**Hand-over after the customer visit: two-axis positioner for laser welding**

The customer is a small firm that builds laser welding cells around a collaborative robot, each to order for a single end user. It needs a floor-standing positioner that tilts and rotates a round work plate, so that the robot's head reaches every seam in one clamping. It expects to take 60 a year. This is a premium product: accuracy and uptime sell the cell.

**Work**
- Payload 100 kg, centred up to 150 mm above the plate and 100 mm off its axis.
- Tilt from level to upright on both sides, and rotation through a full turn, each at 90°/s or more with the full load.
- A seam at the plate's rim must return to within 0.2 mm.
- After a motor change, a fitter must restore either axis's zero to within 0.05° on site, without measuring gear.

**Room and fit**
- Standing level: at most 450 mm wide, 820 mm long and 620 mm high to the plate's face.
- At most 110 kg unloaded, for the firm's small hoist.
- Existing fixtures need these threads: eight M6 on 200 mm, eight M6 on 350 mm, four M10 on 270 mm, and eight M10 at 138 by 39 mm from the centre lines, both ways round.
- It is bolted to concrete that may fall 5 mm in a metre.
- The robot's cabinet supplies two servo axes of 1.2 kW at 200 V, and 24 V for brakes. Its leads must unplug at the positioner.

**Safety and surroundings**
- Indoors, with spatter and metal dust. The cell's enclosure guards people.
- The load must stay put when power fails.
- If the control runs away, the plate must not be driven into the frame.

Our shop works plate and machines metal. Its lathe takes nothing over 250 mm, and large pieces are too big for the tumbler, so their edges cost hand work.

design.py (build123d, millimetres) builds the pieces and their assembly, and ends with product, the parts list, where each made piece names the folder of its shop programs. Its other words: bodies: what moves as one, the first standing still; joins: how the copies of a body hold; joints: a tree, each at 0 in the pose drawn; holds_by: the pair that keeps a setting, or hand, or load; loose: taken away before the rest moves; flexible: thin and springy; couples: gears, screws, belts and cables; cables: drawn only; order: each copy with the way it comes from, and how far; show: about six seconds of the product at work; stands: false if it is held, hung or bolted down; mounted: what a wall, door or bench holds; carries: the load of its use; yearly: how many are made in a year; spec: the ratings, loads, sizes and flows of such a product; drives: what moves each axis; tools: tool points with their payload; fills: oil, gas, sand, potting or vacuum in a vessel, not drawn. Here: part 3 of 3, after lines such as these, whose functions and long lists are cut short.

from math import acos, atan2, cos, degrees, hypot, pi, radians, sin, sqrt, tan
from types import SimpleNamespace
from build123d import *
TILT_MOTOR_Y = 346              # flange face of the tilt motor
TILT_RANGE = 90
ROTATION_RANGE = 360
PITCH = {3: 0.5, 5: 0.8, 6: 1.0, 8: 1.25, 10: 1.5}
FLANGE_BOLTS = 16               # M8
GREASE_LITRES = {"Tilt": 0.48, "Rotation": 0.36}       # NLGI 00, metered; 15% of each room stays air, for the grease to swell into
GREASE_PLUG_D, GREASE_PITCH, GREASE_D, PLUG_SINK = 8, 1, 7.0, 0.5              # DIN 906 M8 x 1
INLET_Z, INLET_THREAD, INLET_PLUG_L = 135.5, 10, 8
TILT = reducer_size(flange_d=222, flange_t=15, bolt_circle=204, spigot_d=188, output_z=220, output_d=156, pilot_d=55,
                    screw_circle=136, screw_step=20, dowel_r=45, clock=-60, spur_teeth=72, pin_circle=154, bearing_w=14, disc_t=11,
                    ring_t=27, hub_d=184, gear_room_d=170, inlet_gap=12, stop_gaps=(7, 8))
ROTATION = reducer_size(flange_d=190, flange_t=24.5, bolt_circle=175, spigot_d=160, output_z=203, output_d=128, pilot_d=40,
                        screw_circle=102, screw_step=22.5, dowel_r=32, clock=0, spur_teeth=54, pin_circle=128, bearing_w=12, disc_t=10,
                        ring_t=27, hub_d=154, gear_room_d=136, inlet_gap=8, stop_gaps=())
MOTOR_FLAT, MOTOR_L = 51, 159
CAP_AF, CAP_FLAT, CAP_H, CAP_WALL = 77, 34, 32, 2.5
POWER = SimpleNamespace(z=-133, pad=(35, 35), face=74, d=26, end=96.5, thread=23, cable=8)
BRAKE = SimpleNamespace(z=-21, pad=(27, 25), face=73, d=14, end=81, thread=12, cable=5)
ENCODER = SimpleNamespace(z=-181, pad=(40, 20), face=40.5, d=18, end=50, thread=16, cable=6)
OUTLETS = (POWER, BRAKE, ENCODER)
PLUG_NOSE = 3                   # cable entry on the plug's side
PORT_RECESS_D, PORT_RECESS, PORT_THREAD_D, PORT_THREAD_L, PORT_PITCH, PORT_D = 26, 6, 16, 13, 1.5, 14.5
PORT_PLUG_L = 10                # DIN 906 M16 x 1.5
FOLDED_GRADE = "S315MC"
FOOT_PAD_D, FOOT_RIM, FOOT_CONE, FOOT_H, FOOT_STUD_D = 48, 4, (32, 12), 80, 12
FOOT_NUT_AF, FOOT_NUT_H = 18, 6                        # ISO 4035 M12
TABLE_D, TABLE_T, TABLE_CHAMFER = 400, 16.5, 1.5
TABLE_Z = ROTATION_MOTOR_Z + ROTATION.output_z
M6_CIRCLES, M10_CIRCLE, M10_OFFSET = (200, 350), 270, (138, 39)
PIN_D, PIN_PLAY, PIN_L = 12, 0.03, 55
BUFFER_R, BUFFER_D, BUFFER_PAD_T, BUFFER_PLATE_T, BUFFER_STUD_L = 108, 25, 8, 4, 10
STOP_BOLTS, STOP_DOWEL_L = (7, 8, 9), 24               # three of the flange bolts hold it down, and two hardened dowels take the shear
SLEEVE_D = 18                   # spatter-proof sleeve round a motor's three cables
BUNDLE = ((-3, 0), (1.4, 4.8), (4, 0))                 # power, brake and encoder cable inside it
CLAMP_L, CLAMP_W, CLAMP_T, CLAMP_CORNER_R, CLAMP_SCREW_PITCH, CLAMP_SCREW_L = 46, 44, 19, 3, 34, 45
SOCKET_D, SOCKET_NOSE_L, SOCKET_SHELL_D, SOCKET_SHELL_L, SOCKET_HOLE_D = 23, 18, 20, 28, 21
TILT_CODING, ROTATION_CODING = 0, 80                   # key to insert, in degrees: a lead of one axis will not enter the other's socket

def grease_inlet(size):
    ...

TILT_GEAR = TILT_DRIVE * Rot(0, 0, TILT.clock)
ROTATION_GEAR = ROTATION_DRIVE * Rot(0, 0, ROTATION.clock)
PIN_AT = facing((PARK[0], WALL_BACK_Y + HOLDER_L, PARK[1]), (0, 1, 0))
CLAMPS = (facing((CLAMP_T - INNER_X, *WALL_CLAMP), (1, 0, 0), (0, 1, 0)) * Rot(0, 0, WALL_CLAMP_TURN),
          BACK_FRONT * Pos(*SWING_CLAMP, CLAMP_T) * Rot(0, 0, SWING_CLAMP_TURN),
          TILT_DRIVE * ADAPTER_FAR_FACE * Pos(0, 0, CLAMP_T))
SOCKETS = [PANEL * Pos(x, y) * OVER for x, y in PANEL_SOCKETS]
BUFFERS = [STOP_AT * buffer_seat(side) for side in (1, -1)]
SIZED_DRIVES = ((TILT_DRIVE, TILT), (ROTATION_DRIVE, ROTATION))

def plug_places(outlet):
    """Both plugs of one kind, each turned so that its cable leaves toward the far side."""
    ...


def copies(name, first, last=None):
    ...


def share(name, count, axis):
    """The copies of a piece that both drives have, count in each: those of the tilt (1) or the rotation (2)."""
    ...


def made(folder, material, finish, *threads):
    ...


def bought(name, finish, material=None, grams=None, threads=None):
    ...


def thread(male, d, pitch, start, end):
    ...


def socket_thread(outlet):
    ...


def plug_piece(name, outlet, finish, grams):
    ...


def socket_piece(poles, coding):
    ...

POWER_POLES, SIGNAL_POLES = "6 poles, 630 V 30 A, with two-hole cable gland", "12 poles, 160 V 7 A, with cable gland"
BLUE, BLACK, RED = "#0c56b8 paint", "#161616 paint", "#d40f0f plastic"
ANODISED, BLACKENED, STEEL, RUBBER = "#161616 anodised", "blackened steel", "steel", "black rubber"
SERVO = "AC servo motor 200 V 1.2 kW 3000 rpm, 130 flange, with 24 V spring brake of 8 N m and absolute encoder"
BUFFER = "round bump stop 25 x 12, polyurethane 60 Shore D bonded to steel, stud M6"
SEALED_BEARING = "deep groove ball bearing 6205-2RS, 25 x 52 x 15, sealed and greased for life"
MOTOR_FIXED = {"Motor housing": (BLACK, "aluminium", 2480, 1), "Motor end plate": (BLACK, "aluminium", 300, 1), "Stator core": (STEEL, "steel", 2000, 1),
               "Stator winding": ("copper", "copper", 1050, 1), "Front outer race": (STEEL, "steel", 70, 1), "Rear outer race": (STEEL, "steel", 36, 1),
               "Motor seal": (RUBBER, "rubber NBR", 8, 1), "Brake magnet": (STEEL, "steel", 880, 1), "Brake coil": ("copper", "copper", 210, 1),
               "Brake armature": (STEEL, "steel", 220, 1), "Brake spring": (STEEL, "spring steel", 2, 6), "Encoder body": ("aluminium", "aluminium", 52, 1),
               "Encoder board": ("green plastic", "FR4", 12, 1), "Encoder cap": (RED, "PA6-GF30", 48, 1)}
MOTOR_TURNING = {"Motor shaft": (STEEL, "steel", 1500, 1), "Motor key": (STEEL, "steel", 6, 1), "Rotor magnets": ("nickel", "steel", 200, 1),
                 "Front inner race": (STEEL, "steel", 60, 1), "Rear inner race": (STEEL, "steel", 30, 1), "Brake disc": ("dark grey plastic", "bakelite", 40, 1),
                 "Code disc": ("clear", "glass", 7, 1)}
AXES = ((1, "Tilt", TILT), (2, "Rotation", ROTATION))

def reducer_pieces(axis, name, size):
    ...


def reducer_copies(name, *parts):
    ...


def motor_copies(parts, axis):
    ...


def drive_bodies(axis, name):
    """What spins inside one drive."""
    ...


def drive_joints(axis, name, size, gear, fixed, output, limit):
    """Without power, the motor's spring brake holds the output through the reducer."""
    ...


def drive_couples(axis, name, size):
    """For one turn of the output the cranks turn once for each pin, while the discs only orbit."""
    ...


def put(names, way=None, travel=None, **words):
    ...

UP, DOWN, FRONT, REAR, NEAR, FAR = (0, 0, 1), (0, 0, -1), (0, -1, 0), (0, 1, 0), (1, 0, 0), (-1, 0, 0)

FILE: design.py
def gearhead_steps(axis, name, outward, inward, frame_side):
    """Reducer, ring and input cartridge are joined and greased on the bench; outward points to the output, inward to the motor."""
    low, (drive, size) = name.lower(), SIZED_DRIVES[axis - 1]
    return [
        {"group": f"{low} reducer", "steps": [put(reducer_copies(name)), put(f"{name} O-ring-1", in_place="opened")]},
        {"group": f"{low} input gear", "steps": [
            put(f"Input gear-{axis}"),
            put([f"Input bearing inner ring-{axis}", f"Input bearing outer ring-{axis}"], outward, 90),
            put(f"Shaft circlip-{axis}", outward, 75)]},
        {"group": f"{low} cartridge", "steps": [
            put(f"Input housing-{axis}"),
            put(f"Input seal-{axis}", inward, 70),
            put(f"@{low} input gear", inward, 110),
            put(f"Bore circlip-{axis}", inward, 45),
            put(f"Clamp collar-{axis}", inward, 30),
            put(f"Collar screw-{axis}", NEAR, 45),
            put(f"Housing O-ring-{axis}", in_place="opened")]},
        {"group": f"{low} gearhead", "steps": [
            put(f"{name} ring-1"),
            put(f"@{low} reducer", outward, 30),
            put(f"Clock dowel-{axis}", frame_side, 50),
            put(share("Keeper screw", 2, axis), inward, 40),
            put(f"@{low} cartridge", inward, 60),
            put(share("Housing screw", 4, axis), inward, 70),
            put(f"Grease plug-{axis}", Plane(drive * grease_inlet(size)).z_dir, 15)]}]     # once the metered grease is in; never fill up to the outlet


def motor_steps(axis, inward):
    """Adapter and motor go on once the gearhead's nuts are tight."""
    return [
        put(f"Motor adapter-{axis}", inward, 30),
        put(share("Adapter screw", 4, axis), inward, 60),
        put(motor_copies({**MOTOR_FIXED, **MOTOR_TURNING}, axis), inward, 50),
        put(share("Motor screw", 4, axis), inward, 215),
        put(f"Port plug-{axis}", NEAR, 20)]     # once the collar screw has been tightened through the port


def lead(outlet, axis):
    """Where a cable leaves its plug."""
    nose = plug_places(outlet)[axis - 1] * Pos(-outlet.d / 2 - PLUG_NOSE, 0, (outlet.end - outlet.face) / 2)
    return list(nose.position)


def tails(axis):
    """Where an axis's cables enter their sockets: power and brake side by side, the encoder alone."""
    power, signal = SOCKETS[2 * axis - 2:2 * axis]
    return [list((place * Pos(x, 0, -SOCKET_SHELL_L)).position) for place, x in ((power, -2.5), (power, 5.5), (signal, 0))]


def through_clamp(body, clamp, way):
    """The sleeve's way through a clamp, along (1) or against (-1) the clamp's y."""
    return [(body, (clamp * Pos(0, end * way * CLAMP_W / 2)).position, Plane(clamp).y_dir * way) for end in (-1, 1)]


def bundled(sleeve, across):
    """The ways of the three cables that lie, untwisted, in a sleeve; across points from power to encoder cable where they enter it."""
    sections = []
    for body, point, direction in sleeve:
        heading = Vector(direction).normalized()
        across = Vector(across) - heading * heading.dot(Vector(across))
        sections.append((body, Plane(point, across, heading)))
    return [[(body, section.from_local_coords(offset), section.z_dir) for body, section in sections] for offset in BUNDLE]


def on(body, spots):
    return [(body, *spot) for spot in spots]


def cable(d, way):
    return {"d": d, "finish": RUBBER, "through": [[body, list(point), list(direction)] for body, point, direction in way]}


# Ways of the power, brake and encoder cable as (point, direction), from their plugs to the first clamp
TILT_WAYS = ([((-72, 457, 458), (-1, -1.2, -1.5))],
             [((-56, 380, 478), (-1, 0.8, -0.3)), ((-74, 400, 436), (0, -0.1, -1))],
             [((-62, 516, 440), (-1, -0.7, -0.6)), ((-85, 430, 402), (0, -1, -0.1))])
ROTATION_WAYS = ([((-50, -68, 219), (-1, 1.2, 0.25)), ((-84, -2, 265), (-0.15, 0.7, 1)), ((-87, 22, 360), (0, 0.1, 1)), ((-74, 62, 422), (0.3, 1, 0))],
                 [((-52, -66, 328), (-1, 0.8, 0)), ((-71, -10, 335), (0, 1, 0.35)), ((-70, 36, 380), (0, 0.3, 1)), ((-66, 67, 412), (0.2, 1, 0))],
                 [((-55, -28, 173), (-1, 1, 0.3)), ((-74, 20, 230), (-0.1, 0.3, 1)), ((-78, 24, 360), (0, 0.05, 1)), ((-66, 62, 422), (0.3, 1, 0))])
# The sleeved loop hangs free between two clamps. At 555 long it bends no tighter than 60, or 7.5 times the power cable, at any tilt.
# Its points are given on the pedestal
LOOP = [((-77, 44, 233), (0, -0.5, -0.85)), ((-77, 9, 137), (-0.1, 0, -1)), ((-94, 72, 72), (-0.2, 1, 0)), ((-103, 145, 140), (0, 0.35, 1))]
# From the last clamps to the sockets; the rotation's cables pass the grommet
TILT_EXITS = ([((-78, 266, 364), (0.3, 0, -1))],
              [((-70, 274, 364), (0.35, 0, -1))],
              [((-80, 277, 366), (0.3, 0, -1)), ((-30, 284, 265), (0.7, -0.05, -1))])
ROTATION_EXITS = ([((-93, 225, 296), (0.15, 1, 0.4)), ((-92, 280, 262), DOWN)],
                  [((-89, 225, 287), (0.2, 1, 0.3)), ((-84, 269, 256), DOWN)],
                  [((-83, 225, 295), (0.3, 1, 0.4)), ((-66, 274, 262), (0.15, 0, -1))])


def cables():
    """Each axis's three cables, and the sleeve round them."""
    tilt_sleeve = through_clamp("pedestal", CLAMPS[2], -1)
    rotation_sleeve = [*through_clamp("bracket", CLAMPS[1], -1), *on("pedestal", LOOP), *through_clamp("pedestal", CLAMPS[0], 1)]
    runs = []
    for axis, body, ways, sleeve, across, exits in ((1, "pedestal", TILT_WAYS, tilt_sleeve, DOWN, TILT_EXITS),
                                                    (2, "bracket", ROTATION_WAYS, rotation_sleeve, NEAR, ROTATION_EXITS)):
        for outlet, way, inside, exit_, tail in zip(OUTLETS, ways, bundled(sleeve, across), exits, tails(axis)):
            runs.append(cable(outlet.cable, [*on(body, [(lead(outlet, axis), FAR), *way]), *inside, *on("pedestal", [*exit_, (tail, DOWN)])]))
        runs.append(cable(SLEEVE_D, sleeve))
    return runs


MOTOR_RATED, MOTOR_RPM, EFFICIENCY = 3.8, 3000, 0.8                        # N m; the motor's peak is 12
REDUCER_PEAK = {"Tilt": 1500, "Rotation": 1000}                            # N m, held by the amplifier's current limit
PAYLOAD_KG = 100
RATED = {name: int(MOTOR_RATED * size.ratio * EFFICIENCY) for _, name, size in AXES}

product = {
    "name": "Tilt-rotate laser welding positioner",
    "yearly": 60,
    "pieces": {
        "Pedestal": made("pedestal", f"mild steel {FOLDED_GRADE}", BLUE),
        "Toe": made("toe", "mild steel S235", BLUE),
        "Swing bracket": made("swing_bracket", f"mild steel {FOLDED_GRADE}", BLUE),
        "Gusset": made("gusset", "mild steel S235", BLUE),
        "Faceplate": made("faceplate", "aluminium 6061-T6", "aluminium"),
        "Tilt ring": made("tilt_ring", "steel C45", BLACK),
        "Rotation ring": made("rotation_ring", "steel C45", BLACK),
        "Input housing": made("input_housing", "aluminium 6061-T6", ANODISED),
        "Motor adapter": made("motor_adapter", "aluminium 6061-T6", ANODISED),
        "Input gear": made("input_gear", "case-hardening steel 16MnCr5", STEEL),
        "Clamp collar": made("clamp_collar", "steel C45", BLACKENED),
        "Pin bush": made("pin_bush", "bearing steel 100Cr6", STEEL),
        "Table bush": made("table_bush", "bearing steel 100Cr6", STEEL),
        "Index block": made("index_block", "steel C45", BLUE),
        "Stop block": made("stop_block", "steel C45", BLACKENED),
        "Lower stop lug": made("lower_stop_lug", "mild steel S235", BLUE),
        "Upper stop lug": made("upper_stop_lug", "mild steel S235", BLUE),
        "Pin holder": made("pin_holder", "mild steel S235", BLUE),
        "Zero pin": made("zero_pin", "stainless steel 420", "stainless steel"),
        "Pin handle": made("pin_handle", "steel C45", BLACKENED),
        "Connector panel": made("connector_panel", "mild steel S235", BLUE),
        "Cable clamp": made("cable_clamp", "aluminium 6061-T6", ANODISED),
        **{part: bought(SERVO, *words[:3]) for part, words in {**MOTOR_FIXED, **MOTOR_TURNING}.items()},
        "Motor housing": bought(SERVO, *MOTOR_FIXED["Motor housing"][:3], [socket_thread(POWER), socket_thread(BRAKE)]),
        "Encoder cap": bought(SERVO, *MOTOR_FIXED["Encoder cap"][:3], [socket_thread(ENCODER)]),
        **reducer_pieces(*AXES[0]),
        **reducer_pieces(*AXES[1]),
        "Levelling foot": bought("swivel levelling foot M12, pad 48", "nickel", "steel", 200, [thread(True, FOOT_STUD_D, 1.75, (0, 0, FOOT_H), (0, 0, FOOT_CONE[1] + FOOT_NUT_H))]),
        "Foot nut": bought("ISO4035 M12", "nickel"),
        # Screws are class 10.9 or better unless named otherwise, flange nuts class 10; the buffers' studs and all screws but the earth screw go in with threadlocker.
        "Block screw": bought("ISO10642 M6x25", "zinc steel"),
        "Stop bolt": bought("ISO4762 M8x100", BLACKENED),
        "Bracket screw": bought("ISO4762 M10x25", BLACKENED),
        # Tightened to 37 N m, each faceplate screw presses with 22 kN: 140 MPa under its washer, and the ten carry 1,700 N m by friction.
        "Faceplate screw": bought("low-head cap screw DIN 7984 M10x25, class 8.8", BLACKENED, "steel", 22, [thread(True, 10, PITCH[10], (0, 0, 0), (0, 0, -25))]),
        "Faceplate washer": bought("washer ISO 7092 M10, 300 HV", BLACKENED, "steel", 2),
        "Tilt bolt": bought("ISO4762 M8x60", BLACKENED),
        "Rotation bolt": bought("ISO4762 M8x75", BLACKENED),
        "Flange nut": bought("ISO4032 M8", BLACKENED),
        "Housing screw": bought("ISO4762 M8x20", BLACKENED),
        "Collar screw": bought("ISO4762 M6x20", BLACKENED),
        "Adapter screw": bought("ISO4762 M6x30", BLACKENED),
        "Keeper screw": bought("ISO4762 M6x30", BLACKENED),
        "Motor screw": bought("ISO4762 M8x25", BLACKENED),
        "Clamp screw": bought("ISO4762 M5x45", BLACKENED),
        "Socket screw": bought("ISO4762 M3x8", BLACKENED),
        "Earth screw": bought("ISO4762 M8x12", "zinc steel"),
        "Earth washer": bought("ISO7089 M8", "zinc steel"),
        "Output dowel": bought("ISO2338 8x16", STEEL),
        "Stop dowel": bought("hardened dowel pin ISO 8734 8x24, 550 to 650 HV", STEEL, "steel", 9),
        "Clock dowel": bought("ISO2338 6x40", STEEL),
        "Block dowel": bought("ISO2338 6x16", STEEL),
        "Buffer plate": bought(BUFFER, "zinc steel", "steel", 18, [thread(True, 6, PITCH[6], (0, 0, 0), (0, 0, -BUFFER_STUD_L))]),
        "Buffer pad": bought(BUFFER, RUBBER, "TPU", 5),
        "Holder O-ring": bought("ORING 11.5x2", RUBBER, "rubber NBR"),
        "Housing O-ring": bought("ORING 66x2", RUBBER, "rubber NBR"),
        "Tilt O-ring": bought("ORING 184x2", RUBBER, "rubber NBR"),
        "Rotation O-ring": bought("ORING 156x2", RUBBER, "rubber NBR"),
        "Input seal": bought("shaft seal DIN 3760 25x40x7 NBR", RUBBER, "rubber NBR", 8),
        "Input bearing inner ring": bought(SEALED_BEARING, STEEL, "steel", 55),
        "Input bearing outer ring": bought(SEALED_BEARING, STEEL, "steel", 75),

        "Bore circlip": {**bought("circlip DIN 472 52x2", BLACKENED, "spring steel", 8), "flexible": True},
        "Shaft circlip": {**bought("circlip DIN 471 25x1.2", BLACKENED, "spring steel", 2), "flexible": True},
        "Grease plug": bought("screw plug DIN 906 M8x1", BLACKENED, "steel", 2, [thread(True, GREASE_PLUG_D, GREASE_PITCH, (0, 0, 0), (0, 0, -INLET_PLUG_L))]),
        "Port plug": bought("screw plug DIN 906 M16x1.5", BLACKENED, "steel", 10, [thread(True, PORT_THREAD_D, PORT_PITCH, (0, 0, 0), (0, 0, -PORT_PLUG_L))]),
        "Power plug": plug_piece("keyed angle plug M23, 4 poles, 630 V 30 A", POWER, BLACK, 60),
        "Brake plug": plug_piece("keyed angle plug M12, 2 poles, 60 V 4 A", BRAKE, BLACK, 10),
        "Encoder plug": plug_piece("keyed angle plug M16, 10 poles, 60 V 3 A", ENCODER, RED, 12),
        "Cable grommet": bought("open grommet for a 40 hole in 10 mm, bore 30", RUBBER, "rubber EPDM", 14),
        "Edge guard": bought("clip-on edge guard for 10 mm plate, with steel core", RUBBER, "rubber EPDM", 12),
        "Power socket": socket_piece(POWER_POLES, TILT_CODING),
        "Signal socket": socket_piece(SIGNAL_POLES, TILT_CODING),
        "Rotation power socket": socket_piece(POWER_POLES, ROTATION_CODING),
        "Rotation signal socket": socket_piece(SIGNAL_POLES, ROTATION_CODING),
    },
    "bodies": {
        "pedestal": ["Pedestal-1"],
        "bracket": ["Swing bracket-1", *copies("Gusset", 1, 2), "Lower stop lug-1", "Upper stop lug-1", "Pin bush-1",
                    *copies("Bracket screw", 1, 10), "Output dowel-1", *reducer_copies("Tilt", "carrier", "hold flange", "inner race", "taper cup"),
                    *reducer_copies("Rotation", "case", "outlet plug", "ring pin", "outer race", "output seal"), "Rotation ring-1", "Rotation O-ring-1",
                    *copies("Rotation bolt", 1, FLANGE_BOLTS), *share("Flange nut", FLANGE_BOLTS, 2), *motor_copies(MOTOR_FIXED, 2),
                    *[f"{part}-2" for part in ("Input housing", "Housing O-ring", "Input seal", "Input bearing outer ring", "Bore circlip", "Motor adapter",
                                               "Port plug", "Grease plug", "Clock dowel", "Power plug", "Brake plug", "Encoder plug")],
                    *[copy for part, count in (("Keeper screw", 2), ("Housing screw", 4), ("Adapter screw", 4), ("Motor screw", 4), ("Cable clamp", 2), ("Clamp screw", 2))
                      for copy in share(part, count, 2)]],
        "table": ["Faceplate-1", "Table bush-1", "Output dowel-2", *copies("Faceplate washer", 1, 10), *copies("Faceplate screw", 1, 10),
                  *reducer_copies("Rotation", "carrier", "hold flange", "inner race", "taper cup")],
        **drive_bodies(1, "Tilt"),
        **drive_bodies(2, "Rotation"),
        "zero pin": ["Zero pin-1", "Pin handle-1"],
    },
    "joins": [
        ["Toe-1", "Pedestal-1", "weld"],                # MAG: butt weld ground flush, fillet to the base
        ["Connector panel-1", "Pedestal-1", "weld"], ["Pin holder-1", "Pedestal-1", "weld"],       # MAG fillets
        *[[gusset, "Swing bracket-1", "weld"] for gusset in copies("Gusset", 1, 2)],       # MAG fillets
        ["Lower stop lug-1", "Swing bracket-1", "weld"], ["Upper stop lug-1", "Swing bracket-1", "weld"],      # MAG fillets all round, leg 6
        ["Pin bush-1", "Swing bracket-1", "press"], ["Table bush-1", "Faceplate-1", "press"],
        ["Edge guard-1", "Pedestal-1", "clamp"],
        # Dowels and input seals are drawn at nominal size, without their catalogue oversize
        ["Output dowel-1", "Tilt carrier-1", "press"], ["Output dowel-2", "Rotation carrier-1", "press"],
        ["Clock dowel-1", "Tilt ring-1", "press"], ["Clock dowel-2", "Rotation case-1", "press"],
        *[[dowel, "Tilt case-1", "press"] for dowel in copies("Stop dowel", 1, 2)],
        *[[dowel, "Index block-1", "press"] for dowel in copies("Block dowel", 1, 2)],
        ["Zero pin-1", "Pin handle-1", "press"],
        *[[f"{a}-{axis}", f"{b}-{axis}", how] for axis in (1, 2) for a, b, how in (
            ("Input bearing inner ring", "Input gear", "press"), ("Input seal", "Input housing", "press"),
            ("Shaft circlip", "Input gear", "snap"), ("Bore circlip", "Input housing", "snap"),       # sprung into their grooves with pliers
            ("Clamp collar", "Input gear", "clamp"), ("Input gear", "Motor shaft", "clamp"))],
    ],
    "joints": [
        # Both ranges are the controller's. The tilt's buffers begin half a degree beyond; the rotation has no stop.
        *drive_joints(1, "Tilt", TILT, TILT_GEAR, "pedestal", "bracket", TILT_RANGE),
        *drive_joints(2, "Rotation", ROTATION, ROTATION_GEAR, "bracket", "table", ROTATION_RANGE),
        # The pin is drawn out of its holder by hand and put into either bush to master that axis; only the first move is a joint
        {"name": "zero pin", "type": "slide", "on": "pedestal", "moves": "zero pin", "at": list(PIN_AT.position), "axis": list(REAR), "range": [0, PIN_L + 5],
         "loose": True, "holds_by": ["Holder O-ring-1", "Zero pin-1"]},
    ],
    "couples": [couple for axis in AXES for couple in drive_couples(*axis)],
    "drives": [{"joint": name.lower(), "by": [f"Stator core-{axis}", f"Rotor magnets-{axis}"], "rated": RATED[name],
                "peak": REDUCER_PEAK[name], "speed": int(6 * MOTOR_RPM / size.ratio), "brake": True} for axis, name, size in AXES],
    "tools": [{"on": "Faceplate-1", "at": [0, 0, TABLE_Z + TABLE_T], "payload_kg": PAYLOAD_KG}],
    # Rails, all from the robot's cabinet, which is left out; each axis has the same three:
    #   200 V three-phase and earth from its servo amplifier, 6 A rated, 18 A peak: power socket, 4 x 1.5 mm2 cable, power plug, stator winding
    #   24 V, 0.9 A from its brake relay: two more poles of the power socket, 2 x 0.75 mm2 cable, brake plug, brake coil
    #   5 V, 0.3 A, battery line and serial pair from the amplifier's feedback input: signal socket, screened cable, encoder plug, encoder board
    # The cabinet holds the breaker and the brakes' fuses, and each amplifier guards its motor against overload.
    # The cell's stop buttons and door switches open the contactor ahead of both amplifiers and drop both brake relays;
    # its enclosure is the guard for the gaps between faceplate, bracket and pedestal.
    # Each motor is earthed by its power cable, and the frame by a lead of its own at the earth screw, on a masked face.
    # The laser puts no welding current through the work, so the table has no earth brush, and it is not for arc welding.
    # Only the head's contact-sense lead, a light coiled cord that carries some mA, is clipped to the fixture.
    # The rotation's cables are high-flex; each axis's sockets have a coding of their own.
    "cables": cables(),
    # Not listed: machining and coating after the welds, greasing, and laying the cables before their clamps close
    "order": [
        put("Pedestal-1"),
        put("Toe-1", FAR, 30),
        put("Connector panel-1", REAR, 20),
        put("Pin holder-1", REAR, 20),
        put("Holder O-ring-1", in_place="opened"),
        *[{"group": f"foot {k}", "steps": [put(f"Levelling foot-{k}"), put(f"Foot nut-{k}", UP, 65)]} for k in range(1, 5)],
        *[put(f"@foot {k}", DOWN, 60) for k in range(1, 5)],
        put(copies("Foot nut", 5, 8), UP, 50),
        {"group": "index block", "steps": [put("Index block-1"), put(copies("Block dowel", 1, 2), NEAR, 15)]},
        put("@index block", FAR, 20),
        put(copies("Block screw", 1, 2), NEAR, 30),
        *gearhead_steps(1, "Tilt", FRONT, REAR, REAR),
        put("@tilt gearhead", FRONT, 200),
        put(copies("Tilt bolt", 1, FLANGE_BOLTS - len(STOP_BOLTS)), FRONT, 70),
        put(copies("Stop dowel", 1, 2), FRONT, 20),
        {"group": "stop", "steps": [put("Stop block-1"), *[put([f"Buffer plate-{k}", f"Buffer pad-{k}"], Plane(seat).z_dir, 15) for k, seat in enumerate(BUFFERS, 1)]]},
        put("@stop", FRONT, 60),
        put(copies("Stop bolt", 1, len(STOP_BOLTS)), FRONT, 110),
        put(share("Flange nut", FLANGE_BOLTS, 1), REAR, 30),
        *motor_steps(1, REAR),
        {"group": "bracket", "steps": [
            put("Swing bracket-1"),
            put("Gusset-1", NEAR, 30),
            put("Gusset-2", FAR, 30),
            put(["Lower stop lug-1", "Upper stop lug-1"], REAR, 10),
            put("Pin bush-1", FRONT, 20)]},
        put("@bracket", FRONT, 60),
        put("Output dowel-1", FRONT, 20),
        put(copies("Bracket screw", 1, 10), FRONT, 40),
        put("Cable clamp-1", NEAR, 20),
        put("Cable clamp-2", NEAR, 20),
        put(copies("Clamp screw", 1, 2), NEAR, 50),
        put("Cable clamp-3", FRONT, 20),
        put("Cable clamp-4", FRONT, 20),
        put(copies("Clamp screw", 3, 4), FRONT, 50),
        *gearhead_steps(2, "Rotation", UP, DOWN, UP),
        put("@rotation gearhead", path=[[0, 0, -40], [0, -250, 0]]),
        put(copies("Rotation bolt", 1, FLANGE_BOLTS), UP, 85),
        put(share("Flange nut", FLANGE_BOLTS, 2), DOWN, 200),
        *motor_steps(2, DOWN),
        put("Output dowel-2", UP, 20),
        {"group": "table", "steps": [put("Faceplate-1"), put("Table bush-1", UP, 40)]},
        put("@table", UP, 30),
        put(copies("Faceplate washer", 1, 10), UP, 15),
        put(copies("Faceplate screw", 1, 10), UP, 40),
        put(["Power socket-1", "Signal socket-1", "Rotation power socket-1", "Rotation signal socket-1"], DOWN, 35),
        put(copies("Socket screw", 1, 16), DOWN, 15),
        put(["Power plug-1", "Brake plug-1", "Encoder plug-1"], UP, 15),
        put(["Power plug-2", "Brake plug-2", "Encoder plug-2"], FRONT, 15),
        put("Cable grommet-1", in_place="opened"),
        put("Edge guard-1", path=[[0, -15, 0], [-30, 0, 0]]),
        put("Cable clamp-5", FAR, 20),
        put("Cable clamp-6", FAR, 20),
        put(copies("Clamp screw", 5, 6), FAR, 50),
        put("Earth washer-1", REAR, 10),
        put("Earth washer-2", REAR, 10),
        put("Earth screw-1", REAR, 20),
        {"group": "pin", "steps": [put("Pin handle-1"), put("Zero pin-1", FRONT, 20)]},
        put("@pin", REAR, PIN_L + 5),
    ],
    "show": [
        {"move": {"tilt": -45, "rotation": 90}, "seconds": 1},
        {"move": {"rotation": -120}, "seconds": 1.5, "steady": True},
        {"move": {"tilt": 90, "rotation": 0}, "seconds": 2},
        {"move": {"rotation": 130}, "seconds": 1, "steady": True},
        {"move": {"tilt": 0, "rotation": 0}, "seconds": 1.5},
    ],
    "carries": [{"on": ["Faceplate-1"], "newtons": 10 * PAYLOAD_KG}],
    "fills": [{"in": f"{name} ring-1", "of": "mineral oil grease", "litres": litres} for name, litres in GREASE_LITRES.items()],
    "stands": False,
    "mounted": ["Pedestal-1"],      # levelled on its feet; four M12 anchor studs each hold the base between two nuts, and are left out
    "spec": {
        "grams": 100000,
        "size": [TABLE_D, TABLE_D / 2 + TILT_MOTOR_Y + MOTOR_L + CAP_H, TABLE_Z + TABLE_T],
        "mates": [["Faceplate-1", f"PCD {M10_CIRCLE}"], ["Faceplate-1", "M10"], ["Faceplate-1", "M6"]],
        "loads": [{"joint": name.lower(), "newton_metres": torque} for name, torque in RATED.items()],
        "volts": 200,
        "watts": 2400,              # shaft power of both motors
    },
}
